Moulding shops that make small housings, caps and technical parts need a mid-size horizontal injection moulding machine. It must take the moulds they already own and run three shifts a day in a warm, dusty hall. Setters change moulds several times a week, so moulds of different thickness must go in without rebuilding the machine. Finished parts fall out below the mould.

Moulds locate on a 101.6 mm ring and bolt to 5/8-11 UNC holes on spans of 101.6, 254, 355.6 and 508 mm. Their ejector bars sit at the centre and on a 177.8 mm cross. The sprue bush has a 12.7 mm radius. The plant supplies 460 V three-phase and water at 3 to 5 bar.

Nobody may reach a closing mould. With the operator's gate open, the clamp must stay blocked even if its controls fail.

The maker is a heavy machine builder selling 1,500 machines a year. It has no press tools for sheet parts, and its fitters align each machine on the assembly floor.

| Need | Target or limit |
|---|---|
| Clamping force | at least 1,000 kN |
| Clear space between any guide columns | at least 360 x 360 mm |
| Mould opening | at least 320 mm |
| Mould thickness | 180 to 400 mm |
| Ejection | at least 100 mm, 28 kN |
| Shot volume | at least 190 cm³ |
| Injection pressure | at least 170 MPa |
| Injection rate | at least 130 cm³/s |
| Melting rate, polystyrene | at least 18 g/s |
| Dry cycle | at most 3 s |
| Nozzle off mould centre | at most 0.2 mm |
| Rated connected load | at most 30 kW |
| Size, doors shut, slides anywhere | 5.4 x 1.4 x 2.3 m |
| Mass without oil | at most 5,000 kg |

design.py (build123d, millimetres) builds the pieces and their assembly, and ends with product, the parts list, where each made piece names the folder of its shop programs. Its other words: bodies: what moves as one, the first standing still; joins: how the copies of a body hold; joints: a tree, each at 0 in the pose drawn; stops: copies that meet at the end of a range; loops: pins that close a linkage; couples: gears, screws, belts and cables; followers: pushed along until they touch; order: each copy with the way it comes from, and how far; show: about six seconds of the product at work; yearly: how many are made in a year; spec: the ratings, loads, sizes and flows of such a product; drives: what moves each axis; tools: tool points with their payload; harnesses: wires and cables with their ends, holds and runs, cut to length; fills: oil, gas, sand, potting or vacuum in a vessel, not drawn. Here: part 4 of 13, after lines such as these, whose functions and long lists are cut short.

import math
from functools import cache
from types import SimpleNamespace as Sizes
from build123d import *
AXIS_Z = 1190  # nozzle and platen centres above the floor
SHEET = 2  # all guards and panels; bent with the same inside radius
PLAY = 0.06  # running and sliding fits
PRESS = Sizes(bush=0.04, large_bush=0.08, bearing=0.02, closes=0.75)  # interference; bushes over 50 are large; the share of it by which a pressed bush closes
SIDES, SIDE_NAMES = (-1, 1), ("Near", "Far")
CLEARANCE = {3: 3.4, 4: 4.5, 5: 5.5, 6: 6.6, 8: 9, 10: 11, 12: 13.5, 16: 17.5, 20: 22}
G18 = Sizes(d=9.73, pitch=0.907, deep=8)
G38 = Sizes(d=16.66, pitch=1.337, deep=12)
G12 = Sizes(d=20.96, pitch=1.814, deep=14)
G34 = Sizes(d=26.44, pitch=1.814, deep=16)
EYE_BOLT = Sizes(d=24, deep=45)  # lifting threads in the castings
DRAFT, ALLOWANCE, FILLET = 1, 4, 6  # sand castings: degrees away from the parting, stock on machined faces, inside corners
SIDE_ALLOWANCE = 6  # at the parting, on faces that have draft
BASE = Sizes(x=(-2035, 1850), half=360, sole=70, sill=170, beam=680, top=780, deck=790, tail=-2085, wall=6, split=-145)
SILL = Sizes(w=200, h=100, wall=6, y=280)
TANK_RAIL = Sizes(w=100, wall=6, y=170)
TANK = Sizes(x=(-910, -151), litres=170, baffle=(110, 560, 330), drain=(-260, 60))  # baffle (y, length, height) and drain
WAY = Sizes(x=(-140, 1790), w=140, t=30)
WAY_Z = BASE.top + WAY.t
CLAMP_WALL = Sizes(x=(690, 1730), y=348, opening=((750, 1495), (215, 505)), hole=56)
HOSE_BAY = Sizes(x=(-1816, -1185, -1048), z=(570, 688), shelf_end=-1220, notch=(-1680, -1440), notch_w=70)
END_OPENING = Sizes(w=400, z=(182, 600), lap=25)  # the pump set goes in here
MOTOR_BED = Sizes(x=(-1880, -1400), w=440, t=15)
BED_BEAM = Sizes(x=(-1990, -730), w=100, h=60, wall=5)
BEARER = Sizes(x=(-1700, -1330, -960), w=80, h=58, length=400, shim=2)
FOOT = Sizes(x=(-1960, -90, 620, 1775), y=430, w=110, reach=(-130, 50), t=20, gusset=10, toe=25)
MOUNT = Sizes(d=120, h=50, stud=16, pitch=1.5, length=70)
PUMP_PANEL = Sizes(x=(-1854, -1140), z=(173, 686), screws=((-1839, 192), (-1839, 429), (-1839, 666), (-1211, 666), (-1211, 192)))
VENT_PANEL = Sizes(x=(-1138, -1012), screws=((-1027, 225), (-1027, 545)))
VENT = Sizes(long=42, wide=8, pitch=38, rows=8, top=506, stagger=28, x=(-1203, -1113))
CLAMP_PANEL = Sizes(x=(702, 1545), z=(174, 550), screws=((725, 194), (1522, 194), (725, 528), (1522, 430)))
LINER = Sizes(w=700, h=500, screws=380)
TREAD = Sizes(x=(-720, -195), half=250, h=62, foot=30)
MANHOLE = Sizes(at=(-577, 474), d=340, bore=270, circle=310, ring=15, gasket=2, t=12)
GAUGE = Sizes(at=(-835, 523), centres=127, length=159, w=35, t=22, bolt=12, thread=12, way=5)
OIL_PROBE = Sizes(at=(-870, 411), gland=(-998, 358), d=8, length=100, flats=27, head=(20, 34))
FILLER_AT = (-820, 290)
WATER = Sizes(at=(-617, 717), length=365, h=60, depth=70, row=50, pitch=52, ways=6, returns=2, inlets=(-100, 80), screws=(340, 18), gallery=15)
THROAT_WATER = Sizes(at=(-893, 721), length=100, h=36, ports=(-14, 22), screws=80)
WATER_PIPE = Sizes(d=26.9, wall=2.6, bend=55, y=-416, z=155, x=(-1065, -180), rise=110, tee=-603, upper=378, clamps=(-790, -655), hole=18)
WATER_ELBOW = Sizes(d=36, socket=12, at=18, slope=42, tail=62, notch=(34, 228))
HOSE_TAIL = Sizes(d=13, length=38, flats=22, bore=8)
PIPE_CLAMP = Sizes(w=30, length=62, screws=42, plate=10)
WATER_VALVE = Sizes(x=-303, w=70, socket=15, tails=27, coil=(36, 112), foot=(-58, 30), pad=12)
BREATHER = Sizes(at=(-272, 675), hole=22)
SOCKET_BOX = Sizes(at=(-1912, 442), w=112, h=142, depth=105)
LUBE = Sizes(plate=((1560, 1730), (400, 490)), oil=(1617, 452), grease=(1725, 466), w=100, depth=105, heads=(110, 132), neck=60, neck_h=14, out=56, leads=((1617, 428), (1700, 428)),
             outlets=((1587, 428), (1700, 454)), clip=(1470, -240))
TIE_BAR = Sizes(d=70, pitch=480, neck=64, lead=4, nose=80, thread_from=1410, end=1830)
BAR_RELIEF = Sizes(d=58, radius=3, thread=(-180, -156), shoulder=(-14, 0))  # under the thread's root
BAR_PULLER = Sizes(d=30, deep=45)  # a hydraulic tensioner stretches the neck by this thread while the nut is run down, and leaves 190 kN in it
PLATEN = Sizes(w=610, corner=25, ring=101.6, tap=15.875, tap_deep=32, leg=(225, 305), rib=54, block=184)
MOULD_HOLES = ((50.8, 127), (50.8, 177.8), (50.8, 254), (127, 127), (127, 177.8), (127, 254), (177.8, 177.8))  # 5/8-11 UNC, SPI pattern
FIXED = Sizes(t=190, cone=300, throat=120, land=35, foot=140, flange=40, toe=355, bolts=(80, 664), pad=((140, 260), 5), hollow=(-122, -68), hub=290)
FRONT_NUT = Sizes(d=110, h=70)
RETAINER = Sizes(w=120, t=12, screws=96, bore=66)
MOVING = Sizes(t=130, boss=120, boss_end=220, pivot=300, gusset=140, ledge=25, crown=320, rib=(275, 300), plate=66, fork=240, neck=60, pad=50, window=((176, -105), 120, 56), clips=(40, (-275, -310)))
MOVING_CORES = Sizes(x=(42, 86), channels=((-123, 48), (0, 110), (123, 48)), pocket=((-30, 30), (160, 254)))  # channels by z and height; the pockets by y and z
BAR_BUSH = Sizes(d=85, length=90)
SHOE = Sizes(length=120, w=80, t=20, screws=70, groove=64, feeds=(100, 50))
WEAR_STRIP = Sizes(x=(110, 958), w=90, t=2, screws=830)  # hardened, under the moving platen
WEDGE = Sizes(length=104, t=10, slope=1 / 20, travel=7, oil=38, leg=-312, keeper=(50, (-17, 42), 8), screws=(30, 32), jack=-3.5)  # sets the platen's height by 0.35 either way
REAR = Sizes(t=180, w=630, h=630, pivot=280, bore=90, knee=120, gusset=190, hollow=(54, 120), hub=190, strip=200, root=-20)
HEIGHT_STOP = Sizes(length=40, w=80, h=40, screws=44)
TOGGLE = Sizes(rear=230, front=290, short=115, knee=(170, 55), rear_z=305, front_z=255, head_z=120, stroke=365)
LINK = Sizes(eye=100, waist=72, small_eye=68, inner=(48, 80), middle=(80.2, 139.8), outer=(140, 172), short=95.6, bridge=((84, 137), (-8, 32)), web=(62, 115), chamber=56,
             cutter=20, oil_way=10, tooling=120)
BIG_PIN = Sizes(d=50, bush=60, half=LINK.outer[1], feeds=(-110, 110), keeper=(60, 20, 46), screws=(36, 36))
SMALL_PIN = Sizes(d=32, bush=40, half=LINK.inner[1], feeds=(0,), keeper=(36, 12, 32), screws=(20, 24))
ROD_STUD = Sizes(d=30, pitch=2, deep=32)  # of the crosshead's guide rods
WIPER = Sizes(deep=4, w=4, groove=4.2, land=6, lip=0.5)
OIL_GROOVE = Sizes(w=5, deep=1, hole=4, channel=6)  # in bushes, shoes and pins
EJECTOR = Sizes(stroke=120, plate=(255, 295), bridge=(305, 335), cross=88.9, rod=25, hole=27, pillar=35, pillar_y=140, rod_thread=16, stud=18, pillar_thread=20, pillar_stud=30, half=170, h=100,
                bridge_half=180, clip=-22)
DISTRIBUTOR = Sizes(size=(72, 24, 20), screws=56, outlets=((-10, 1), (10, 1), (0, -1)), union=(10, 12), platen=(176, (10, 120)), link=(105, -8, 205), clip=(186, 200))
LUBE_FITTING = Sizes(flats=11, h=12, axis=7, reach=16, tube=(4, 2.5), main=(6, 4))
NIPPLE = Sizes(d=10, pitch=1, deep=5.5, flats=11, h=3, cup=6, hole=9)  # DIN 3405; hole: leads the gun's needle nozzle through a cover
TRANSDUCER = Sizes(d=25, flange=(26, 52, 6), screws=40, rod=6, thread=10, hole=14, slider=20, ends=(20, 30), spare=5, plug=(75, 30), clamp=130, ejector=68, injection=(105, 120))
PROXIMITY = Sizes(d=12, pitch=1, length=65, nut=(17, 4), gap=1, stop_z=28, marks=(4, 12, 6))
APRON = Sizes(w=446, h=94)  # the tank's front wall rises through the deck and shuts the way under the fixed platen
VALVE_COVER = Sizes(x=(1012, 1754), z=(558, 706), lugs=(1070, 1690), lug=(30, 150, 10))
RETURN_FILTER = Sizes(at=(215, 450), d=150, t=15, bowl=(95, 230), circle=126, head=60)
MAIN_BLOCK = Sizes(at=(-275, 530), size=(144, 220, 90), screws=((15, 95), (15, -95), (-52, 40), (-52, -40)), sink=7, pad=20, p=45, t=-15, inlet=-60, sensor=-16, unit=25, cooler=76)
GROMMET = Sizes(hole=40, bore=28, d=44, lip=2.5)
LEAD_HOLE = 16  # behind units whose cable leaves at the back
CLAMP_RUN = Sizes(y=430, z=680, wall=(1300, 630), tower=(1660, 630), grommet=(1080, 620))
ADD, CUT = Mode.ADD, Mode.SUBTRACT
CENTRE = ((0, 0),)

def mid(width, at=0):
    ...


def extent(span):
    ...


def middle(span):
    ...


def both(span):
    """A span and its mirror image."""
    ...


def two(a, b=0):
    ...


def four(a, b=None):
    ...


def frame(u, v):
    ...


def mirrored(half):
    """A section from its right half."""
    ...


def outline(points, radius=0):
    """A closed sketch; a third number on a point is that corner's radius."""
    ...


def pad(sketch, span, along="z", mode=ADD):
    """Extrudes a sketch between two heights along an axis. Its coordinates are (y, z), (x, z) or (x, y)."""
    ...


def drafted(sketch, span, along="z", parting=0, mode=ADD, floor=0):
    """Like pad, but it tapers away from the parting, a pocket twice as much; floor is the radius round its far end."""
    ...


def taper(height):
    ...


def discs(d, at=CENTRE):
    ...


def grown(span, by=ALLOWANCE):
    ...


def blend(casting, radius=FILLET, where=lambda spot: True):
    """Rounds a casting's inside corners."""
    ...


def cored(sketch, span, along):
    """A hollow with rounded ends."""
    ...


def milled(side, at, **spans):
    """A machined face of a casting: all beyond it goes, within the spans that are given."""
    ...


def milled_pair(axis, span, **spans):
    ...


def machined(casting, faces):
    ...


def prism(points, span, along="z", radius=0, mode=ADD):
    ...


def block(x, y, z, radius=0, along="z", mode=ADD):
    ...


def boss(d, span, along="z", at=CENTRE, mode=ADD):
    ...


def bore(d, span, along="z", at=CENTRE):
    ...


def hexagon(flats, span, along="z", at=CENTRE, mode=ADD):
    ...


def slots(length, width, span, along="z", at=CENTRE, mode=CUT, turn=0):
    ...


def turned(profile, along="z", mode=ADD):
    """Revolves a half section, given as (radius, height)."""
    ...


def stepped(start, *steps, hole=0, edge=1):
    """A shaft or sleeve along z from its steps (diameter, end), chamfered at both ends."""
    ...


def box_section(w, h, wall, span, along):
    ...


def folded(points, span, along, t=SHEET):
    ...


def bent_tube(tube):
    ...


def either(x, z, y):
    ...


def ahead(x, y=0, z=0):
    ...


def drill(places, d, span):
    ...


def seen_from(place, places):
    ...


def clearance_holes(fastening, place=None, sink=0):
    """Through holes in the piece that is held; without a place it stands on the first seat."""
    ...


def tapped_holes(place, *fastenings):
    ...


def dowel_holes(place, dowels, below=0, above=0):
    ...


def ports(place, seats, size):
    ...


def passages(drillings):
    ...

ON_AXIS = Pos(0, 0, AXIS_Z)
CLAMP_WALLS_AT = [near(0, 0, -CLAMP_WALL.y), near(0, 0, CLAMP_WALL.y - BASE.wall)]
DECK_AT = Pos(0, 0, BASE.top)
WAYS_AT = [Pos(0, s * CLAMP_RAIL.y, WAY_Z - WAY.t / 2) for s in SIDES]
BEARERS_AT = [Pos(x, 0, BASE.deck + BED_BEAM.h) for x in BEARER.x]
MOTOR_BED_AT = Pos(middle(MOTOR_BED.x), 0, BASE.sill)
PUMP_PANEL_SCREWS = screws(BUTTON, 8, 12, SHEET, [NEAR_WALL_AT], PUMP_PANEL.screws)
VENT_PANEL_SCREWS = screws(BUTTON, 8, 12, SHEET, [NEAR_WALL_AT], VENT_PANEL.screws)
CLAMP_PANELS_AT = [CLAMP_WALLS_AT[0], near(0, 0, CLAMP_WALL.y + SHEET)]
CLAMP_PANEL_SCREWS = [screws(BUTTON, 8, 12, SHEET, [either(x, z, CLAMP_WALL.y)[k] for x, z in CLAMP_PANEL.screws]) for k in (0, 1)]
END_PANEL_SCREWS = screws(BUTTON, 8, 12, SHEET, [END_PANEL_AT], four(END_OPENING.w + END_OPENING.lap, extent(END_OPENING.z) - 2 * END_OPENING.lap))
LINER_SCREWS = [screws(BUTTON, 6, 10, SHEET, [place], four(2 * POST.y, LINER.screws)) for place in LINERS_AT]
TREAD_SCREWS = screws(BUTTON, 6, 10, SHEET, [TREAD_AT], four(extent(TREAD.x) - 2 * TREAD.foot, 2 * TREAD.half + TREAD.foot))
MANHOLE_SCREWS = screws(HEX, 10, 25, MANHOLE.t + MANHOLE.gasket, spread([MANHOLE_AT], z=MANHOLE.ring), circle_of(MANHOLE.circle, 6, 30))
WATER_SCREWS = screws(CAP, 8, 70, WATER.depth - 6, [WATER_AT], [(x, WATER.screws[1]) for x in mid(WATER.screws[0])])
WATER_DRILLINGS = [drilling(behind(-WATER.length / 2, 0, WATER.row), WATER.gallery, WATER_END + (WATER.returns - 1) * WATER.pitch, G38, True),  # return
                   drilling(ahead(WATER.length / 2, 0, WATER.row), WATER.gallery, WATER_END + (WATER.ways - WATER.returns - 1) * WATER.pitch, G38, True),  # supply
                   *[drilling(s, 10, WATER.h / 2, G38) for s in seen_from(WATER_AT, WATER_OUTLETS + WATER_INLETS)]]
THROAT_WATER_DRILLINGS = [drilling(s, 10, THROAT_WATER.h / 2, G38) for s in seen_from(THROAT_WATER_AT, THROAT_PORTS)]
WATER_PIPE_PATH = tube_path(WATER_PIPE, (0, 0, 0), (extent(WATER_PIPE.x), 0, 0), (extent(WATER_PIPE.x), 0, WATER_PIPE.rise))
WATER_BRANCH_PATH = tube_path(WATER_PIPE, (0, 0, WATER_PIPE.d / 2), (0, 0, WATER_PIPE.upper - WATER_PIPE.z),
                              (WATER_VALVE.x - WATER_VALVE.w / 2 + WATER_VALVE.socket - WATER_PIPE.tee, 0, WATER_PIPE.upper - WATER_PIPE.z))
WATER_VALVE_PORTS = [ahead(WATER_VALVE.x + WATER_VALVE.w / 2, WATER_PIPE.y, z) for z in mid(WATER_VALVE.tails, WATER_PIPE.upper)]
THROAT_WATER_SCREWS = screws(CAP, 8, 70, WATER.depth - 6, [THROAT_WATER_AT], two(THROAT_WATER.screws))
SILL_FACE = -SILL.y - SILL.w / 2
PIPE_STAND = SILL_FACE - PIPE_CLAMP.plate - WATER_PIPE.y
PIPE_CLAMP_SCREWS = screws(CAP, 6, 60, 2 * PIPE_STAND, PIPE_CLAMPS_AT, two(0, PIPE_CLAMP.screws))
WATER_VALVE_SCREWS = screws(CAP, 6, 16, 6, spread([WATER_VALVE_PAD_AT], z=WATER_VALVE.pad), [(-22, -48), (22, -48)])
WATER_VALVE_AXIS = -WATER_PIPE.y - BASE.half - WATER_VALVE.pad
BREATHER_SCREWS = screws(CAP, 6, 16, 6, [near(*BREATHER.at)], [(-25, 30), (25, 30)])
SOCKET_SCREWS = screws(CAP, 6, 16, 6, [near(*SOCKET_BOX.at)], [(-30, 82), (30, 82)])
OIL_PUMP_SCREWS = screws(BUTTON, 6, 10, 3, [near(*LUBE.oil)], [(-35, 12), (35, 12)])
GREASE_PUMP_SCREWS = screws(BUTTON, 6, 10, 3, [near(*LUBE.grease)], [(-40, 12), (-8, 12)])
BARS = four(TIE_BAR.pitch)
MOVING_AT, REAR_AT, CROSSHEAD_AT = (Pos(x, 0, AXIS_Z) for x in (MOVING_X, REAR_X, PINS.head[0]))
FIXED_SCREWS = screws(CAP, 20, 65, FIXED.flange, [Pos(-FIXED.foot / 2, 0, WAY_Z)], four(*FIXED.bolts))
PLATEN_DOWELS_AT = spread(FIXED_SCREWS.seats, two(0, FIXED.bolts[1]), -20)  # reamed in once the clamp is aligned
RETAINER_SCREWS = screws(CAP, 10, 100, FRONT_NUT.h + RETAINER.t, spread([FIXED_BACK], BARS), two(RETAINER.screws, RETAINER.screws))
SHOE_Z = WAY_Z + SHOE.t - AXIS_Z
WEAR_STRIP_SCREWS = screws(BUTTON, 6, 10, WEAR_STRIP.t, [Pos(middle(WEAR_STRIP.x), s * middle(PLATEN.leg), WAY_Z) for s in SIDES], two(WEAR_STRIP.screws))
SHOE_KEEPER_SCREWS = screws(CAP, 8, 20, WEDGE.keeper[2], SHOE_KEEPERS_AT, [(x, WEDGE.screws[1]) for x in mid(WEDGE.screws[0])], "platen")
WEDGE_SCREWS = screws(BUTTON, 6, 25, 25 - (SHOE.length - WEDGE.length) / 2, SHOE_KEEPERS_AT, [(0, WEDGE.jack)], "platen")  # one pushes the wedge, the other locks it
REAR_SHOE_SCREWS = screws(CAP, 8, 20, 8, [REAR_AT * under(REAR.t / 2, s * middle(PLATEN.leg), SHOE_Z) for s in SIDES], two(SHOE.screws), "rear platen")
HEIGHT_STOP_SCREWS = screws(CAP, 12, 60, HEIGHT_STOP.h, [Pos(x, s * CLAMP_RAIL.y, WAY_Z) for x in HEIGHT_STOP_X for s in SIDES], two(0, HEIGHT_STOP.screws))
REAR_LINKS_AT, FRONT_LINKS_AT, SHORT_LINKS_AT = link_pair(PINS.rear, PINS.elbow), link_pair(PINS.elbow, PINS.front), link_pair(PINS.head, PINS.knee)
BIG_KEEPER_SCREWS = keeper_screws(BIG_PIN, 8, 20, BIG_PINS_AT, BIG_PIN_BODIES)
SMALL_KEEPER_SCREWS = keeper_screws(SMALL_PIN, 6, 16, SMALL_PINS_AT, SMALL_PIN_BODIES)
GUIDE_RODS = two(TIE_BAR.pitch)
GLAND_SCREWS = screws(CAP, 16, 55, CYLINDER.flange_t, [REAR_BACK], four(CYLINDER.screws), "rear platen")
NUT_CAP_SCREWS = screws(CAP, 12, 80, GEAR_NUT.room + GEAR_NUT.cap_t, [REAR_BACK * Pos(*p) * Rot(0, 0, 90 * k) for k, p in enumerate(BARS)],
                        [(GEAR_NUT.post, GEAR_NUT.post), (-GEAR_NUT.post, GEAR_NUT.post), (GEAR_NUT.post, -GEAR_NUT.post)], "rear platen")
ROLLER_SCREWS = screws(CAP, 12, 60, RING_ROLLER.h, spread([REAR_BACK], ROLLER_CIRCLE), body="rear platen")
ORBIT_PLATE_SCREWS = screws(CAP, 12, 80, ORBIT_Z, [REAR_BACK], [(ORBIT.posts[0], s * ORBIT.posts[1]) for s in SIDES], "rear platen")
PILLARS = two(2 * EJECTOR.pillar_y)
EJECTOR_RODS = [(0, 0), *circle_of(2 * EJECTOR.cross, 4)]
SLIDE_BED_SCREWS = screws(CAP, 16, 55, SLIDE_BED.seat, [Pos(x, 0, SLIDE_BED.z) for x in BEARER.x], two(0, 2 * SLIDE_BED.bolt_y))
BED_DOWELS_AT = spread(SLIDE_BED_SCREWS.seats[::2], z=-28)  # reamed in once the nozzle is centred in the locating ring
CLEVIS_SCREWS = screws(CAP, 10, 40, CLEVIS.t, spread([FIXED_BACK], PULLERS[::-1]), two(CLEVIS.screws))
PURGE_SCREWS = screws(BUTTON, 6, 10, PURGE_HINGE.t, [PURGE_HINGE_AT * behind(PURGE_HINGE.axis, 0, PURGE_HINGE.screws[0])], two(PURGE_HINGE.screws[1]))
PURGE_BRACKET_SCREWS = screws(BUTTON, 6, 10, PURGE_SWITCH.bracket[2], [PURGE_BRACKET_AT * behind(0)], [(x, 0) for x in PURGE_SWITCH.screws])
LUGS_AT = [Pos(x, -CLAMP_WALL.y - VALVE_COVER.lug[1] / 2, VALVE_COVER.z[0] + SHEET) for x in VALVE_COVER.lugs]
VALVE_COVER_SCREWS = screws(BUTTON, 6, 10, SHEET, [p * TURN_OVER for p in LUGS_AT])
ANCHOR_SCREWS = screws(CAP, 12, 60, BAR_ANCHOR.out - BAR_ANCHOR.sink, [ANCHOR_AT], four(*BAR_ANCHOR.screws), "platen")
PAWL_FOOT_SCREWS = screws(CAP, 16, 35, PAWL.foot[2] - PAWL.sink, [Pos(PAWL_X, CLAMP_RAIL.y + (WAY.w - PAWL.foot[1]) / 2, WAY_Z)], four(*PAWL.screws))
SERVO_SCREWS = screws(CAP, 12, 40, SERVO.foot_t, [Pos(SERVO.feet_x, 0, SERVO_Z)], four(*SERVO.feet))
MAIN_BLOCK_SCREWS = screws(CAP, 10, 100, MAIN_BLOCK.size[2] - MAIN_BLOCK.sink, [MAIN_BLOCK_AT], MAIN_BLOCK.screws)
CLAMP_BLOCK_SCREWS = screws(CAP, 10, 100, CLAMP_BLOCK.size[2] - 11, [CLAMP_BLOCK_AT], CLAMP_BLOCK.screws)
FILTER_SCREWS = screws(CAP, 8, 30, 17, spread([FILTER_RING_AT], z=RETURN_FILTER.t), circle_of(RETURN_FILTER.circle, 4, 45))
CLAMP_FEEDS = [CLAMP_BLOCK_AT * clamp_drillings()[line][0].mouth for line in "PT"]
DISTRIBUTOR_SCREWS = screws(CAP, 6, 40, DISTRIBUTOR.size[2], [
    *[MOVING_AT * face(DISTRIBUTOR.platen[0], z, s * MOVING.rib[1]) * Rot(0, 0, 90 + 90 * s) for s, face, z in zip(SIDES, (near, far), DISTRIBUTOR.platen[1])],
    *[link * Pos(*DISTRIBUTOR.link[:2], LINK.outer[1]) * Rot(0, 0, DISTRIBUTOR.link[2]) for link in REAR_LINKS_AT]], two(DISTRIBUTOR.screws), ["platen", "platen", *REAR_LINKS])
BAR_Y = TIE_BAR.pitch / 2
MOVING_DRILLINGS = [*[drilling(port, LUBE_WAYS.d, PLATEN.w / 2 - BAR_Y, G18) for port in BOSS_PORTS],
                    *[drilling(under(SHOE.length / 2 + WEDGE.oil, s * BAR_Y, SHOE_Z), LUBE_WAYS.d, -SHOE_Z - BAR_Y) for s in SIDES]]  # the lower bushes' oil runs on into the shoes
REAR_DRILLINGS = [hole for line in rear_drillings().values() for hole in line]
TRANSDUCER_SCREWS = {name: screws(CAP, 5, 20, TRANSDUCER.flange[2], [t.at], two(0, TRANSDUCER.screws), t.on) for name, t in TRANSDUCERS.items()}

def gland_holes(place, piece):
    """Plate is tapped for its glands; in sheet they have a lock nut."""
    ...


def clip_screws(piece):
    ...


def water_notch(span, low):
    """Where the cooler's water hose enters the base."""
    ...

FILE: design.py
def make_filter_ring():
    with BuildPart() as ring:
        boss(RETURN_FILTER.d + 10, (0, RETURN_FILTER.t))
        bore(RETURN_FILTER.bowl[0] + 3, (0, RETURN_FILTER.t))
        bore(FILTER_SCREWS.d, (0, RETURN_FILTER.t), at=FILTER_SCREWS.holes)
    return ring.part


def make_deck():
    with BuildPart() as deck:
        plate = (0, BASE.deck - BASE.top)
        block((BASE.tail, BASE.split), mid(2 * BASE.half), plate)
        block(HOSE_BAY.x[::2], (-BASE.half - 10, -TANK_RAIL.y - TANK_RAIL.w / 2), plate, 6, mode=CUT)
        block((TANK.x[1], BASE.split), mid(APRON.w + 1), plate, mode=CUT)
        bore(G34.d, plate, at=[FILLER_AT])
        tapped_holes(DECK_AT, TREAD_SCREWS)
    return deck.part


def make_hose_shelf():
    with BuildPart() as shelf:
        width = BASE.half - BASE.wall - TANK_RAIL.y - TANK_RAIL.w / 2
        block((HOSE_BAY.x[0], HOSE_BAY.shelf_end), (0, width), (-BASE.wall, 0))
        block(HOSE_BAY.notch, mid(2 * HOSE_BAY.notch_w, width), (-BASE.wall, 0), 30, mode=CUT)
    return shelf.part


def clamp_wall():
    block(CLAMP_WALL.x, (BASE.sill, BASE.beam), (-BASE.wall, 0))
    block(*CLAMP_WALL.opening, (-BASE.wall, 0), 10, mode=CUT)
    tapped_holes(CLAMP_WALLS_AT[0], CLAMP_PANEL_SCREWS[0])


def make_near_clamp_wall():
    with BuildPart() as wall:
        clamp_wall()
        drill(seen_from(CLAMP_WALLS_AT[0], CLAMP_FEEDS), CLAMP_WALL.hole, (0, BASE.wall))
        bore(GROMMET.hole, (-BASE.wall, 0), at=[CLAMP_RUN.grommet])
        bore(LEAD_HOLE, (-BASE.wall, 0), at=LUBE.leads + LUBE.outlets)
        tapped_holes(CLAMP_WALLS_AT[0], CLAMP_BLOCK_SCREWS)
    return wall.part


def make_far_clamp_wall():
    with BuildPart() as wall:
        clamp_wall()
        gland_holes(CLAMP_WALLS_AT[1], "Far clamp wall")
    return wall.part


def make_way():  # drilled for either side
    with BuildPart() as bar:
        block(WAY.x, mid(WAY.w), mid(WAY.t))
        for place in WAYS_AT:
            for f in (FIXED_SCREWS, HEIGHT_STOP_SCREWS, WEAR_STRIP_SCREWS, PAWL_FOOT_SCREWS, *clip_screws("Way")):  # tapped through
                drill(seen_from(place, f.places), f.d, (-f.grip - WAY.t, -f.grip))
            dowel_holes(place, PLATEN_DOWELS_AT, WAY.t)
    return bar.part


def make_bed_beam():
    with BuildPart() as beam:
        box_section(BED_BEAM.w, BED_BEAM.h, BED_BEAM.wall, mid(extent(BED_BEAM.x)), "x")
    return beam.part


def make_bed_bearer():
    with BuildPart() as bearer:
        block(mid(BEARER.w), mid(BEARER.length), (0, BEARER.h))
        tapped_holes(BEARERS_AT[0], SLIDE_BED_SCREWS)
        dowel_holes(BEARERS_AT[0], BED_DOWELS_AT, BEARER.h)
    return bearer.part


def make_bed_shim():  # picked to bring the nozzle to the height of the locating ring
    with BuildPart() as shim:
        prism(four(BEARER.w, BEARER.length), (-BEARER.shim, 0), radius=4)
        bore(CLEARANCE[SLIDE_BED_SCREWS.d], (-BEARER.shim, 0), at=[*CENTRE, *SLIDE_BED_SCREWS.holes])
    return shim.part


def make_motor_bed():
    with BuildPart() as bed:
        block(mid(extent(MOTOR_BED.x)), mid(MOTOR_BED.w), (0, MOTOR_BED.t), 10)
        tapped_holes(MOTOR_BED_AT, SERVO_SCREWS)
    return bed.part


def make_manifold_pad():
    with BuildPart() as plate:
        prism(four(MAIN_BLOCK.size[0] - 14, MAIN_BLOCK.size[1]), (0, MAIN_BLOCK.pad), radius=10)
        bore(MAIN_BLOCK_SCREWS.d, (0, MAIN_BLOCK.pad), at=MAIN_BLOCK_SCREWS.holes)
    return plate.part


def make_water_valve_pad():  # takes the valve's screws, so that none enters the tank
    with BuildPart() as plate:
        block(mid(WATER_VALVE.w), WATER_VALVE.foot, (0, WATER_VALVE.pad), 5)
        bore(WATER_VALVE_SCREWS.d, (0, WATER_VALVE.pad), at=WATER_VALVE_SCREWS.holes)
    return plate.part


def make_lube_pad():
    with BuildPart() as plate:
        block(*LUBE.plate, (0, BASE.half - CLAMP_WALL.y), 6)
        drill(seen_from(CLAMP_WALLS_AT[0], OIL_PUMP_SCREWS.places + GREASE_PUMP_SCREWS.places), OIL_PUMP_SCREWS.d, (-20, 0))
        bore(LEAD_HOLE, (0, BASE.half - CLAMP_WALL.y), at=LUBE.leads + LUBE.outlets)
    return plate.part


def make_cover_lug():
    with BuildPart() as lug:
        prism(four(*VALVE_COVER.lug[:2]), (0, VALVE_COVER.lug[2]))
        tapped_holes(LUGS_AT[0], VALVE_COVER_SCREWS)
    return lug.part


def make_pipe_clamp_plate():
    with BuildPart() as plate:
        prism(four(PIPE_CLAMP.w, PIPE_CLAMP.length), (-PIPE_CLAMP.plate, 0), radius=5)
        bore(PIPE_CLAMP_SCREWS.d, (-PIPE_CLAMP.plate, 0), at=PIPE_CLAMP_SCREWS.holes)
    return plate.part


def make_foot_plate():
    with BuildPart() as plate:
        block(mid(FOOT.w), FOOT.reach, (0, FOOT.t), 10)
        bore(CLEARANCE[MOUNT.stud], (0, FOOT.t))
    return plate.part


def make_foot_gusset():
    with BuildPart() as gusset:
        root, toe = -SILL_FACE - FOOT.y, FOOT.reach[1] - 10
        prism([(root, 0), (toe, 0), (toe, FOOT.toe), (root + FOOT.toe, SILL.h - 5), (root, SILL.h - 5)], mid(FOOT.gusset), "x")
    return gusset.part


def make_manhole_ring():
    with BuildPart() as ring:
        boss(MANHOLE.d, (0, MANHOLE.ring))
        bore(MANHOLE.bore, (0, MANHOLE.ring))
        bore(MANHOLE_SCREWS.d, (0, MANHOLE.ring), at=MANHOLE_SCREWS.holes)
    return ring.part


# ---------------------------------------------------------------- panels and fittings of the base
def make_machine_mount():
    with BuildPart() as mount:
        r = MOUNT.d / 2
        turned([(0, -MOUNT.h), (r - 5, -MOUNT.h), (r - 5, 10 - MOUNT.h), (r, 10 - MOUNT.h), (r, -18, 10), (0.6 * r, -10), (0.6 * r, 0), (0, 0)])
        boss(MOUNT.stud, (0, MOUNT.length - 10))
        prism(four(10), (MOUNT.length - 10, MOUNT.length))
    return mount.part


def vent_slots(x):
    rows = [(x + k % 2 * VENT.stagger, VENT.top - k * VENT.pitch / 2) for k in range(2 * VENT.rows)]
    slots(VENT.long, VENT.wide, (0, SHEET), at=rows)

def make_pump_panel():
    with BuildPart() as panel:
        (x0, x1), (z0, z1), x, z = PUMP_PANEL.x, PUMP_PANEL.z, HOSE_BAY.x[1], HOSE_BAY.z[0]
        prism([(x0, z0), (x1, z0), (x1, z), (x, z), (x, z1), (x0, z1)], (0, SHEET), radius=4)
        vent_slots(VENT.x[0])
        clearance_holes(PUMP_PANEL_SCREWS)
    return panel.part


def make_vent_panel():
    with BuildPart() as panel:
        (x0, x1), (z0, z1), x, z = VENT_PANEL.x, PUMP_PANEL.z, HOSE_BAY.x[2], HOSE_BAY.z[0]
        prism([(x0, z0), (x1, z0), (x1, z1), (x, z1), (x, z, 20), (x0, z)], (0, SHEET), radius=4)
        vent_slots(VENT.x[1])
        water_notch((0, SHEET), BASE.sill - 10)
        clearance_holes(VENT_PANEL_SCREWS)
    return panel.part


def make_clamp_panel():
    with BuildPart() as panel:
        block(CLAMP_PANEL.x, CLAMP_PANEL.z, (0, SHEET), 4)
        clearance_holes(CLAMP_PANEL_SCREWS[0], CLAMP_PANELS_AT[0])
    return panel.part


def make_end_panel():  # lets air to the servo motor's fan
    with BuildPart() as panel:
        prism(four(END_OPENING.w + 2 * END_OPENING.lap, extent(END_OPENING.z) + 20), (0, SHEET), radius=4)
        slots(2 * VENT.long, VENT.wide, (0, SHEET), at=[(100 * i, VENT.pitch * k) for i in (-1, 0, 1) for k in range(-4, 5)])
        clearance_holes(END_PANEL_SCREWS)
    return panel.part


def make_chute_liner():
    with BuildPart() as liner:
        prism(four(LINER.w, LINER.h), (0, SHEET), radius=4)
        clearance_holes(LINER_SCREWS[0])
    return liner.part


def make_base_end_panel():
    return make_chute_liner()


def make_tread_plate():
    with BuildPart() as plate:
        half = [(TREAD.half + TREAD.foot, SHEET), (TREAD.half, SHEET), (TREAD.half, TREAD.h)]
        folded(mirrored(half), mid(extent(TREAD.x)), "x")
        clearance_holes(TREAD_SCREWS)
    return plate.part


def make_tank_cover():
    with BuildPart() as cover:
        stepped(MANHOLE.gasket, (MANHOLE.d, MANHOLE.gasket + MANHOLE.t), (MANHOLE.bore, MANHOLE.gasket + MANHOLE.t + 4), edge=2)
        clearance_holes(MANHOLE_SCREWS)
    return cover.part


def make_tank_gasket():
    with BuildPart() as gasket:
        boss(MANHOLE.d, (0, MANHOLE.gasket))
        bore(MANHOLE.bore, (0, MANHOLE.gasket))
        clearance_holes(MANHOLE_SCREWS)
    return gasket.part


def make_level_gauge():
    with BuildPart() as gauge:
        slots(GAUGE.length, GAUGE.w, (0, GAUGE.t), mode=ADD, turn=90)
        slots(GAUGE.centres - 36, 16, (GAUGE.t - 4, GAUGE.t), turn=90)
        bore(GAUGE.bolt + 0.2, (0, GAUGE.t), at=two(0, GAUGE.centres))
    return gauge.part


def make_gauge_bolt():
    with BuildPart() as bolt:
        boss(GAUGE.bolt, (-GAUGE.thread, GAUGE.t))
        hexagon(19, (GAUGE.t, GAUGE.t + 6))
        bore(GAUGE.way, (-GAUGE.thread, GAUGE.t - GAUGE.way))  # the oil's way into the glass
        bore(GAUGE.way - 1, mid(GAUGE.bolt), "y", [(0, GAUGE.t / 2)])
    return bolt.part


def make_oil_thermocouple():
    with BuildPart() as probe:
        p = OIL_PROBE
        stepped(-p.length, (p.d, -G12.deep), (G12.d, 0), p.head)
        hexagon(p.flats, (0, 12))
    return probe.part


def make_filler_cap():
    with BuildPart() as cap:
        stepped(-G34.deep, (G34.d, 0), (40, 20), (76, 62), edge=2)
    return cap.part


def make_breather():
    with BuildPart() as unit:
        block(mid(76), (-15, 40), (0, 6), 5)
        block(mid(90), mid(36), (0, 90), 8, "y")
        with Locations((0, 0, 48)):
            add(canister(78, -118, -18))
        bore(BREATHER.hole, (0, 40))
        clearance_holes(BREATHER_SCREWS)
    return unit.part


def canister(d, low, high):
    """An upright can with a rounded foot, for units on a wall."""
    with BuildPart() as can:
        turned([(0, low), (d / 2, low, d / 8), (d / 2, high), (0, high)], "y")
    return can.part


def make_water_manifold():
    with BuildPart() as manifold:
        block(mid(WATER.length), mid(WATER.h), (0, WATER.depth), 4, "x")
        passages(WATER_DRILLINGS)
        clearance_holes(WATER_SCREWS, sink=6)
    return manifold.part


def make_throat_water_block():
    with BuildPart() as manifold:
        block(mid(THROAT_WATER.length), mid(THROAT_WATER.h), (0, WATER.depth), 4, "x")
        passages(THROAT_WATER_DRILLINGS)
        clearance_holes(THROAT_WATER_SCREWS, sink=6)
    return manifold.part


def valve_stem(mode):
    block(mid(6), (-14, -5), mid(4, 14), mode=mode)
    boss(9, (-7, -5), "y", [(0, 14)], mode)


def make_ball_valve():
    with BuildPart() as valve:
        stepped(-G38.deep, (G38.d, 0), (20, 44), (13, 62))
        hexagon(24, (0, 36))
        bore(8, (-G38.deep, 62))
        valve_stem(CUT)
    return valve.part


def make_valve_lever():
    with BuildPart() as lever:
        valve_stem(ADD)
        boss(14, (-20, -12), "y", [(0, 14)])
        slots(40, 14, (-26, -20), "y", [(6, 14)], ADD)
    return lever.part


def make_water_strainer():
    with BuildPart() as strainer:
        stepped(-G38.deep, (G38.d, 0), (24, 85), (46, 128), (24, 150), (14, 168), hole=8)
        hexagon(27, (0, 14))
        bore(8, (0, 14))
    return strainer.part


def make_water_pipe():
    with BuildPart() as pipe:
        bent_tube(WATER_PIPE_PATH)
        bore(WATER_PIPE.hole, (0, WATER_PIPE.d), at=[(WATER_PIPE.tee - WATER_PIPE.x[0], 0)])
    return pipe.part


def make_water_branch():
    with BuildPart() as pipe:
        bent_tube(WATER_BRANCH_PATH)
    return pipe.part


def make_water_elbow():
    with BuildPart() as elbow:
        w = WATER_ELBOW
        boss(w.d, (-w.socket, w.at + w.socket), "x")
        stepped(0, (20, w.d / 2 + 8), (HOSE_TAIL.d, w.tail))
        bore(WATER_PIPE.d, (w.at, w.at + w.socket), "x")
        bore(WATER_PIPE.hole, (-6, w.at), "x")
        bore(HOSE_TAIL.bore, (0, w.tail))
    return elbow.part


def make_pipe_cap():
    with BuildPart() as cap:
        stepped(-WATER_ELBOW.socket, (WATER_PIPE.d + 6, 5))
        bore(WATER_PIPE.d, (-WATER_ELBOW.socket, 0))
    return cap.part


def make_hose_tail():
    with BuildPart() as tail:
        stepped(-G38.deep, (G38.d, 0), (HOSE_TAIL.d, HOSE_TAIL.length))
        hexagon(HOSE_TAIL.flats, (0, 8))
        bore(HOSE_TAIL.bore, (-G38.deep, HOSE_TAIL.length))
    return tail.part


def make_plug(size):
    with BuildPart() as plug:
        stepped(-size.deep, (size.d, 0), edge=0.5)
        hexagon(round(size.d / 2), (-size.deep / 2, 0), mode=CUT)
    return plug.part


def make_pipe_clamp():
    with BuildPart() as half:
        block(mid(PIPE_CLAMP.w), mid(PIPE_CLAMP.length), (0, PIPE_STAND - 0.5), 6)
        bore(WATER_PIPE.d, mid(PIPE_CLAMP.w), "x", [(0, PIPE_STAND)])
        bore(CLEARANCE[PIPE_CLAMP_SCREWS.d], (0, PIPE_STAND), at=two(0, PIPE_CLAMP.screws))
    return half.part


def make_water_valve():
    with BuildPart() as valve:
        out, half = WATER_VALVE_AXIS, WATER_VALVE.w / 2
        block(mid(WATER_VALVE.w), WATER_VALVE.foot, (0, 6), 5)
        block(mid(46), mid(50), (0, out))
        boss(56, mid(WATER_VALVE.w), "x", [(0, out)])
        boss(68, (24, 58), "y", [(0, out)])
        boss(WATER_VALVE.coil[0], (58, WATER_VALVE.coil[1]), "y", [(0, out)])
        bore(WATER_PIPE.d, (-half, WATER_VALVE.socket - half), "x", [(0, out)])
        bore(22, (-half, half - G38.deep), "x", [(0, out)])
        ports(WATER_VALVE_SCREWS.seats[0], WATER_VALVE_PORTS, G38)
        clearance_holes(WATER_VALVE_SCREWS)
    return valve.part


def make_socket_box():
    with BuildPart() as box:
        w, h, depth = SOCKET_BOX.w, SOCKET_BOX.h, SOCKET_BOX.depth
        block(mid(w - 20), (0, h / 2 + 20), (0, 6), 5)
        block(mid(w), mid(h), (0, depth), 8)
        block(mid(w - 8), (-h / 2 - 48, -h / 2), (0, depth - 25), 6)
        boss(48, (depth - 25, depth), at=[(-26, -h / 2 - 26)])  # socket under its flap
        boss(26, (depth, depth + 8), at=[(-26, 32)])  # switch
        clearance_holes(SOCKET_SCREWS)
    return box.part


def lube_head(height, fastening):
    block(mid(LUBE.w), (-height, 22), (0, 3), 4)
    block(mid(LUBE.w - 8), (-height, 0), (3, LUBE.depth), 8, "y")
    boss(28, (LUBE.depth, LUBE.depth + 6), at=[(0, -45)])  # gauge
    bore(LUBE.neck, (-height, LUBE.neck_h + 2 - height), "y", [(0, LUBE.out)])
    clearance_holes(fastening)


def make_oil_lubricator():
    with BuildPart() as head:
        lube_head(LUBE.heads[0], OIL_PUMP_SCREWS)
        hexagon(19, (-LUBE.w / 2 - 45, 4 - LUBE.w / 2), "x", [(-20, 60)])
    return head.part


def make_lubricator_tank():
    with BuildPart() as tank:
        block(mid(LUBE.w + 8), (-250, -LUBE.heads[0]), (4, LUBE.depth), 14, "y")
        boss(LUBE.neck, (-LUBE.heads[0], LUBE.neck_h - LUBE.heads[0]), "y", [(0, LUBE.out)])
    return tank.part


def make_grease_pump():
    with BuildPart() as head:
        lube_head(LUBE.heads[1], GREASE_PUMP_SCREWS)
    return head.part


def make_grease_tank():
    with BuildPart() as tank:
        with Locations((0, 0, LUBE.out)):
            add(canister(88, -272, -LUBE.heads[1]))
        boss(LUBE.neck, (-LUBE.heads[1], LUBE.neck_h - LUBE.heads[1]), "y", [(0, LUBE.out)])
    return tank.part


# ---------------------------------------------------------------- clamp: platens and tie bars
def mould_face(way):
    holes = {(i * p[k], j * p[1 - k]) for p in MOULD_HOLES for k in (0, 1) for i in SIDES for j in SIDES}
    bore(PLATEN.tap, (0, way * PLATEN.tap_deep), "x", sorted(holes))


def lifting_thread(x, top):
    bore(EYE_BOLT.d, (top - EYE_BOLT.deep, top), at=[(x, 0)])


def platen_rooms(hub):
    """The hollows between a platen's two plates; ribs run from its hub to the tie bars."""
    with BuildSketch() as rooms:
        Rectangle(1.2 * PLATEN.w, 1.2 * PLATEN.w)
        Circle(hub / 2, mode=CUT)
        for angle in (45, 90, 135):
            Rectangle(2 * PLATEN.w, PLATEN.rib, rotation=angle, mode=CUT)
        with Locations(*four(2 * PLATEN.block + PLATEN.w)):
            Rectangle(PLATEN.w, PLATEN.w, mode=CUT)
        fillet(rooms.vertices(), 2 * FILLET)
    return rooms.sketch


def fixed_platen_casting():
    with BuildPart() as casting:
        f, top, sole, stock = FIXED, PLATEN.w / 2, WAY_Z - AXIS_Z, SIDE_ALLOWANCE
        (inner, outer), crown, flange, back = f.pad[0], top + f.pad[1] + stock, sole + f.flange + stock, -f.t - ALLOWANCE
        foot = [(PLATEN.leg[0], -top, FILLET), (PLATEN.leg[0], sole - stock), (f.toe, sole - stock), (f.toe, flange), (top, flange, FILLET)]
        picker_pad = [(outer, top, FILLET), (outer, crown), (inner, crown), (inner, top, FILLET)]
        drafted(outline(mirrored([*foot, (top, top, PLATEN.corner), *picker_pad])), (back, ALLOWANCE), "x", ALLOWANCE)
        prism([(back, -top), (back, sole - stock), (-f.foot, sole - stock)], mid(2 * f.toe), "y", mode=CUT)
        cored(platen_rooms(f.hub), f.hollow, "x")
        ring = PLATEN.ring / 2 - ALLOWANCE
        turned([(0, ALLOWANCE), (ring - 2, ALLOWANCE), (ring, -f.land), (f.throat / 2, -f.land, FILLET), (f.cone / 2, back), (0, back)], "x", CUT)
    return casting.part


FIXED_FACES = [*milled_pair("x", (-FIXED.t, 0)), *milled_pair("z", (WAY_Z - AXIS_Z, PLATEN.w / 2 + FIXED.pad[1])),
               *[milled("+z", WAY_Z - AXIS_Z + FIXED.flange, y=y) for y in both((PLATEN.leg[1] + 8, FIXED.toe + 40))]]


def make_fixed_platen():
    with BuildPart() as platen:
        machined(fixed_platen_casting(), FIXED_FACES)
        bore(PLATEN.ring, (-FIXED.t, 0), "x")  # platen 101.6
        bore(TIE_BAR.neck + 0.2, (-FIXED.t, 0), "x", BARS)
        mould_face(-1)
        lifting_thread(-FIXED.t / 2, PLATEN.w / 2)
        clearance_holes(FIXED_SCREWS, ON_AXIS)
        dowel_holes(ON_AXIS, PLATEN_DOWELS_AT, above=FIXED.flange - 30)
        tapped_holes(ON_AXIS, RETAINER_SCREWS, CLEVIS_SCREWS, PURGE_SCREWS, PURGE_BRACKET_SCREWS)
    return platen.part


def platen_outline(half, top):
    """A sliding platen on its two legs, with stock under them."""
    sole = SHOE_Z - SIDE_ALLOWANCE
    return outline(mirrored([(PLATEN.leg[0], -top, FILLET), (PLATEN.leg[0], sole), (half, sole), (half, top, PLATEN.corner)]))


LINK_SLOTS = both((LINK.inner[1], LINK.outer[0]))
FORK_ROOMS = [(grown(y, -ALLOWANCE), z) for y in LINK_SLOTS for z in both((MOVING.gusset + 20, PLATEN.w / 2 + 40))]


def moving_platen_casting():
    """A closed box section between the toggle's lugs, cored along its neutral plane. Parted at the mould face; further cores clear the forks."""
    m, r, z = MOVING, LINK.eye / 2, TOGGLE.front_z
    back, tip, half = m.t - FILLET, m.pivot + r, PLATEN.w / 2 + SIDE_ALLOWANCE
    with BuildSketch() as bosses:
        with Locations(*BARS):
            Circle(m.boss / 2)
        for y in both((m.rib[0], half + FILLET)):
            add(outline(frame(y, mid(TIE_BAR.pitch + m.neck))))
        for y, at in [(y, at) for y in both((middle(LINK.outer), BAR_Y)) for at in mid(TIE_BAR.pitch)]:
            add(outline(frame(y, mid(m.neck, at))))
        fillet(bosses.vertices().filter_by(lambda v: LINK.outer[1] < abs(v.X) < half), 2 * FILLET)
    with BuildPart() as casting:
        for y in both(grown((LINK.inner[0] + ALLOWANCE, LINK.outer[1]), ALLOWANCE + taper(tip - back))):
            drafted(outline(frame(y, mid(4 * half))), (back, tip + 1), "x")
        ledge = [(m.gusset, back), (m.gusset + 1, back + m.ledge, FILLET), (m.gusset + 50, back + m.ledge, 2 * FILLET)]
        lug = [*ledge, (z - r - taper(2 * r), m.pivot - r, 40), (z - r, tip, r - 1), (z + r, tip, r - 1), (z + r + taper(tip - back), back)]
        pad(Sketch() + [outline([(x, s * at, *radius) for at, x, *radius in lug][::s]) for s in SIDES], mid(2 * half), "y", Mode.INTERSECT)
        drafted(bosses.sketch, (back, m.boss_end + ALLOWANCE), "x")
        drafted(discs(m.pad, PILLARS), (back, m.t + ALLOWANCE), "x")
        block((-ALLOWANCE, back), mid(3 * half), mid(3 * half))
        blend(casting)
        for up in both(MOVING_CORES.pocket[1]):
            drafted(outline(frame(MOVING_CORES.pocket[0], up), 3 * FILLET), (m.plate, back + FILLET), "x", back + FILLET, CUT, FILLET)
        for at, height in MOVING_CORES.channels:
            slots(height, extent(MOVING_CORES.x), mid(3 * half), "y", [(middle(MOVING_CORES.x), at)], turn=90)
        for y, z in FORK_ROOMS:
            cored(outline(frame((m.plate, 2 * tip), z), 2 * FILLET), y, "y")
        drafted(platen_outline(half, m.crown), (-ALLOWANCE, tip + 1), "x", -ALLOWANCE, Mode.INTERSECT)
    return casting.part


MOVING_FACES = [milled("-x", 0), milled("-z", SHOE_Z), *milled_pair("y", mid(PLATEN.w)), *milled_pair("y", mid(2 * MOVING.rib[1]), x=(MOVING.t, MOVING.pivot)),
                milled("+x", MOVING.t, y=mid(2 * (EJECTOR.pillar_y + MOVING.pad)), z=mid(2 * MOVING.pad)), *[milled("+x", MOVING.fork, y=y) for y in (*LINK_SLOTS, *both((LINK.outer[1], PLATEN.w)))],
                *[milled("+x", MOVING.boss_end, y=y) for y in both((LINK.outer[1] + 3 * FILLET, PLATEN.w))],
                *[milled("+x", SHOE.length, y=y, z=(2 * SHOE_Z, WEDGE.leg)) for y in both((PLATEN.leg[0] - 2 * FILLET, PLATEN.w))]]


def make_moving_platen():
    with BuildPart() as platen:
        machined(moving_platen_casting(), MOVING_FACES)
        for y in both(grown(MOVING.rib)):
            slots(*MOVING.window[1:], y, "y", MOVING.window[:1], turn=90)  # for the ejector's hoses
        bore(BIG_PIN.d, mid(2 * BIG_PIN.half), "y", [(MOVING.pivot, s * TOGGLE.front_z) for s in SIDES])
        bore(BAR_BUSH.d, (0, MOVING.boss_end), "x", BARS)
        bore(EJECTOR.hole, (0, MOVING.t), "x", EJECTOR_RODS)
        bore(EJECTOR.pillar_thread, (MOVING.t - EJECTOR.pillar_stud - 6, MOVING.t), "x", PILLARS)
        mould_face(1)
        lifting_thread(MOVING.t - 40, MOVING.crown)
        passages(MOVING_DRILLINGS)
        tapped_holes(MOVING_AT, SHOE_KEEPER_SCREWS, BIG_KEEPER_SCREWS, DISTRIBUTOR_SCREWS, ANCHOR_SCREWS, *clip_screws("Moving platen"))
    return platen.part


def rear_platen_casting():
    r, z, top, (front, back) = LINK.eye / 2, TOGGLE.rear_z, REAR.h / 2, grown((0, REAR.t))
    tip = -REAR.pivot - r
    lugs, crown = both(grown(LINK.middle, ALLOWANCE + taper(-tip))), z + r + taper(-tip) + FILLET + 1
    with BuildSketch() as section:
        add(platen_outline(REAR.w / 2 + SIDE_ALLOWANCE, top))
        for y in lugs:
            add(outline(frame(grown(y, FILLET + 1), mid(2 * crown))))
        fillet(section.vertices().filter_by(lambda v: abs(v.X) < REAR.strip and abs(v.Y) < top + 1), FILLET)
    with BuildPart() as casting:
        for y in lugs:
            drafted(outline(frame(y, mid(4 * z))), (tip - 1, front), "x", front)
        lug = [(front, REAR.gusset), (front, z + r + taper(-tip)), (tip, z + r, r - 1), (tip, z - r, r - 1), (REAR.knee - REAR.pivot, z - r - taper(REAR.knee + r), 60)]
        pad(Sketch() + [outline([(x, s * at, *radius) for x, at, *radius in lug][::s]) for s in SIDES], mid(REAR.w), "y", Mode.INTERSECT)
        block((front, back), mid(2 * REAR.w), mid(2 * REAR.w))
        blend(casting)
        drafted(section.sketch, (tip - 1, back), "x", front, Mode.INTERSECT)
        for s in SIDES:
            heel = [(front + 15, crown + 1), (REAR.hollow[0], top - 1), (back, top - taper(back) - 1), (back, crown + 1)]
            prism([(x, s * at) for x, at in heel], mid(2 * PLATEN.block - 20), "y", mode=CUT)
        cored(platen_rooms(REAR.hub), REAR.hollow, "x")
    return casting.part


REAR_FACES = [milled("+x", REAR.t), milled("-z", SHOE_Z), *milled_pair("y", mid(REAR.w)), *[milled("-x", 0, y=y) for y in both((REAR.strip, REAR.w))],
              *[milled("-x", REAR.root, y=y) for y in (mid(2 * LINK.middle[0]), *both((LINK.middle[1], REAR.strip)))]]


def make_rear_platen():
    with BuildPart() as platen:
        machined(rear_platen_casting(), REAR_FACES)
        bore(BIG_PIN.bush, mid(2 * BIG_PIN.half), "y", [(-REAR.pivot, s * TOGGLE.rear_z) for s in SIDES])
        bore(REAR.bore, grown((0, REAR.t)), "x")
        bore(TIE_BAR.d + 0.3, (0, REAR.t), "x", BARS)
        bore(ROD_STUD.d, (0, ROD_STUD.deep + 8), "x", GUIDE_RODS)
        lifting_thread(REAR.hollow[0] / 2, REAR.h / 2)
        bore(TRANSDUCER.hole, grown((0, REAR.t)), "x", [(TRANSDUCER.clamp, 0)])
        passages(REAR_DRILLINGS)
        tapped_holes(REAR_AT, REAR_SHOE_SCREWS, GLAND_SCREWS, NUT_CAP_SCREWS, ROLLER_SCREWS, ORBIT_PLATE_SCREWS, TRANSDUCER_SCREWS["Clamp"], *clip_screws("Rear platen"))
    return platen.part


def relief_section(span):
    (start, end), floor, r = span, BAR_RELIEF.d / 2, BAR_RELIEF.radius
    return [(floor, start, r), (TIE_BAR.d / 2, start), (TIE_BAR.d / 2, end), (floor, end, r)]


def tie_bar_blank():
    with BuildPart() as bar:
        stepped(-FIXED.t - TIE_BAR.nose, (TIE_BAR.neck, 0), (TIE_BAR.d, TIE_BAR.end), edge=3)
    return bar.part


def make_tie_bar():
    with BuildPart() as bar:
        nose = -FIXED.t - TIE_BAR.nose
        add(tie_bar_blank())
        for span in (BAR_RELIEF.thread, BAR_RELIEF.shoulder):
            turned(relief_section(span), mode=CUT)
        bore(BAR_PULLER.d, (nose, nose + BAR_PULLER.deep))
    return bar.part


def make_front_nut():
    with BuildPart() as nut:
        stepped(0, (FRONT_NUT.d, FRONT_NUT.h), hole=TIE_BAR.neck, edge=3)
        drill([Rot(0, 0, 90 * k) * ahead(FRONT_NUT.d / 2, 0, FRONT_NUT.h / 2) for k in range(4)], 12, (-12, 0))  # for a pin spanner
    return nut.part


def make_nut_retainer():
    with BuildPart() as plate:
        prism(four(RETAINER.w), (0, RETAINER.t), radius=12)
        bore(RETAINER.bore, (0, RETAINER.t))
        bore(CLEARANCE[RETAINER_SCREWS.d], (0, RETAINER.t), at=RETAINER_SCREWS.holes)
    return plate.part


def bush(shaft, seat_d, length, fed=False):
    """fed: the lubricant reaches its groove from outside, along +x."""
    with BuildPart() as sleeve:
        grip = PRESS.large_bush if seat_d > 50 else PRESS.bush
        stepped(-length / 2, (seat_d + grip, length / 2), hole=shaft + PLAY + PRESS.closes * grip)
        bore(shaft + 2 * OIL_GROOVE.deep, mid(OIL_GROOVE.w))
        if fed:
            bore(OIL_GROOVE.hole, (0, seat_d), "x")
    return sleeve.part


def make_tie_bar_bush():
    with BuildPart() as sleeve:
        add(bush(TIE_BAR.d, BAR_BUSH.d, BAR_BUSH.length))
        bore(TIE_BAR.d + 2 * WIPER.deep, mid(WIPER.groove, BAR_BUSH.length / 2 - WIPER.land))
    return sleeve.part


def make_platen_shoe():
    with BuildPart() as shoe:
        prism(four(SHOE.length, SHOE.w), (0, SHOE.t))
        chamfer(shoe.edges().filter_by(Axis.Y).group_by(Axis.Z)[-1], 2)
        slots(SHOE.groove, OIL_GROOVE.w, (SHOE.t - OIL_GROOVE.deep, SHOE.t), at=two(SHOE.feeds[0]), turn=90)
        bore(OIL_GROOVE.hole, (0, SHOE.t), at=four(*SHOE.feeds))
        clearance_holes(REAR_SHOE_SCREWS, sink=SHOE.t)
    return shoe.part


def wedge_face(length):
    return [(x, x * WEDGE.slope - WEDGE.t) for x in mid(length)]


WEDGE_FEEDS = [(WEDGE.oil, y) for y in mid(SHOE.feeds[1])]
SLIPPER_SOLE = WEAR_STRIP.t - SHOE.t


def make_shoe_wedge():
    with BuildPart() as wedge:
        prism([*wedge_face(WEDGE.length), (WEDGE.length / 2, 0), (-WEDGE.length / 2, 0)], mid(SHOE.w), "y")
        slots(2 * WEDGE.travel + OIL_GROOVE.channel, OIL_GROOVE.channel, (-SHOE.t, 0), at=WEDGE_FEEDS)
    return wedge.part


def make_platen_slipper():
    with BuildPart() as slipper:
        length = SHOE.length + 2 * WEDGE.keeper[2]
        prism([(-length / 2, SLIPPER_SOLE), (length / 2, SLIPPER_SOLE), *wedge_face(length)[::-1]], mid(SHOE.w), "y")
        for x in both((SHOE.length / 2 - 0.1, length)):  # the keepers stand in these notches
            block(x, mid(WEDGE.keeper[0] + 0.2), (SLIPPER_SOLE, 0), mode=CUT)
        slots(SHOE.groove, OIL_GROOVE.w, (SLIPPER_SOLE, SLIPPER_SOLE + OIL_GROOVE.deep), at=two(2 * WEDGE.oil), turn=90)
        bore(OIL_GROOVE.hole, (SLIPPER_SOLE, 0), at=WEDGE_FEEDS)
    return slipper.part


def make_shoe_keeper():
    with BuildPart() as plate:
        w, height, t = WEDGE.keeper
        block(mid(w), height, (0, t), 4)
        bore(WEDGE_SCREWS.d, (0, t), at=WEDGE_SCREWS.holes)
        clearance_holes(SHOE_KEEPER_SCREWS)
    return plate.part


def make_wear_strip():
    with BuildPart() as strip:
        prism(four(extent(WEAR_STRIP.x), WEAR_STRIP.w), (0, WEAR_STRIP.t), radius=5)
        clearance_holes(WEAR_STRIP_SCREWS)
    return strip.part


def make_height_stop():
    with BuildPart() as stop:
        prism(four(HEIGHT_STOP.length, HEIGHT_STOP.w), (0, HEIGHT_STOP.h))
        bore(PROXIMITY.d, mid(HEIGHT_STOP.length), "x", [(0, PROXIMITY.stop_z)])
        clearance_holes(HEIGHT_STOP_SCREWS)
    return stop.part


def distributor_ports():
    """The inlet, then the metered outlets."""
    (length, w, t), union = DISTRIBUTOR.size, DISTRIBUTOR.union[1]
    return [ahead(length / 2 + union, 0, t / 2), *[either(x, t / 2, w / 2 + union)[s > 0] for x, s in DISTRIBUTOR.outlets]]


def make_lube_distributor():
    with BuildPart() as union:
        hexagon(DISTRIBUTOR.union[0], (-DISTRIBUTOR.union[1], 0))
    with BuildPart() as unit:
        prism(four(*DISTRIBUTOR.size[:2]), (0, DISTRIBUTOR.size[2]), radius=3)
        add([port * union.part for port in distributor_ports()])
        clearance_holes(DISTRIBUTOR_SCREWS)
    return unit.part


def make_lube_elbow():
    with BuildPart() as elbow:
        f = LUBE_FITTING
        stepped(-G18.deep, (G18.d, 1), edge=0.5)
        prism(four(f.flats), (0, f.h), radius=1)
        hexagon(f.flats - 3, (0, f.reach), "x", [(0, f.axis)])
    return elbow.part


def make_lube_union():
    with BuildPart() as union:
        stepped(-G18.deep, (G18.d, LUBE_FITTING.reach), edge=0.5)
        hexagon(LUBE_FITTING.flats, (1, LUBE_FITTING.axis))
    return union.part


def make_grease_nipple():
    with BuildPart() as nipple:
        boss(NIPPLE.d, (-NIPPLE.deep, 1))
        hexagon(NIPPLE.flats, (0.5, NIPPLE.h))
        turned([(0, 1), (NIPPLE.cup / 2, NIPPLE.h), (0, NIPPLE.h)], mode=CUT)
    return nipple.part


# ---------------------------------------------------------------- clamp: toggle
def link_outline(length, eye, waist):
    with BuildSketch() as plate:
        with Locations((0, 0), (length, 0)):
            Circle(eye / 2)
        with Locations((length / 2, 0)):
            Rectangle(length, waist)
        fillet(plate.vertices().filter_by(lambda v: abs(abs(v.Y) - waist / 2) < 0.01), eye / 4)
    return plate.sketch


def rear_link_casting():
    """Parted along its pins: two inner plates with the knee, and two outer ones on bridges."""
    (s, t), r, gap = TOGGLE.knee, LINK.eye / 2, LINK.inner[0] - ALLOWANCE
    ends, bridge = grown((-r, TOGGLE.rear + r)), grown(LINK.bridge[0])
    plate = link_outline(TOGGLE.rear, LINK.eye, LINK.waist)
    with BuildPart() as inner:
        pad(plate, mid(4 * LINK.inner[1]))
        prism([(12, 0), (TOGGLE.rear + 20, 0), (TOGGLE.rear + 20, 44), (s, t + 39, LINK.small_eye / 2), (12, 48)], mid(4 * LINK.inner[1]))
        drafted(Sketch() + [outline(frame(ends, z)) for z in both(grown(LINK.inner))], mid(4 * r), "y", mode=Mode.INTERSECT)
    with BuildPart() as casting:
        pad(plate, mid(4 * LINK.outer[1]))
        add(inner.part)
        z, (low, high) = LINK.inner[1] + ALLOWANCE, grown(LINK.outer)
        fork = [(ends[0], z), (bridge[0], z, FILLET), (bridge[0], low, FILLET), (ends[0], low), (ends[0], high), (ends[1], high), (ends[1], low), (bridge[1], low, FILLET),
                (bridge[1], z, FILLET), (ends[1], z), (ends[1], gap), (LINK.web[0], gap, FILLET)]
        drafted(outline([*fork, *[(x, -at, *radius) for x, at, *radius in fork[::-1]]]), mid(4 * r), "y", mode=Mode.INTERSECT)
    return casting.part


REAR_LINK_FACES = [*milled_pair("z", mid(2 * LINK.outer[1])), *[face for z in LINK_SLOTS for face in milled_pair("y", LINK.bridge[1], z=z)]]
LINK_TOOLING = [(TOGGLE.rear / 2 + x, z) for x, z in four(LINK.tooling, 2 * middle(LINK.outer))]


def pivot_chamber():
    """Cored out between the pivot's two seats."""
    with BuildPart() as chamber:
        r, half = LINK.chamber / 2, LINK.inner[0]
        turned([(0, -half), (r - 8, -half), (r, 8 - half), (r, half - 8), (r - 8, half), (0, half)])
    return chamber.part

def make_rear_link():
    with BuildPart() as link:
        machined(rear_link_casting(), REAR_LINK_FACES)
        (start, end), beyond = LINK.bridge[0], 2 * TOGGLE.rear
        for x, z in [((LINK.web[1], beyond), mid(2 * LINK.inner[0])), *[(x, z) for x in ((-beyond, start), (end, beyond)) for z in LINK_SLOTS]]:
            block(x, mid(beyond), z, LINK.cutter / 2, "y", CUT)
        add(pivot_chamber(), mode=CUT)
        bore(CLEARANCE[6], mid(LINK.eye), "y", LINK_TOOLING)  # tooling holes
        bore(BIG_PIN.d, mid(2 * BIG_PIN.half), at=[(0, 0), (TOGGLE.rear, 0)])
        bore(SMALL_PIN.d, mid(2 * SMALL_PIN.half), at=[TOGGLE.knee])
        tapped_holes(REAR_LINKS_AT[0], BIG_KEEPER_SCREWS, SMALL_KEEPER_SCREWS, DISTRIBUTOR_SCREWS)
    return link.part


FRONT_LINK = Sizes(length=TOGGLE.front, eye=LINK.eye, waist=LINK.waist, t=extent(LINK.middle), bore=BIG_PIN.bush)
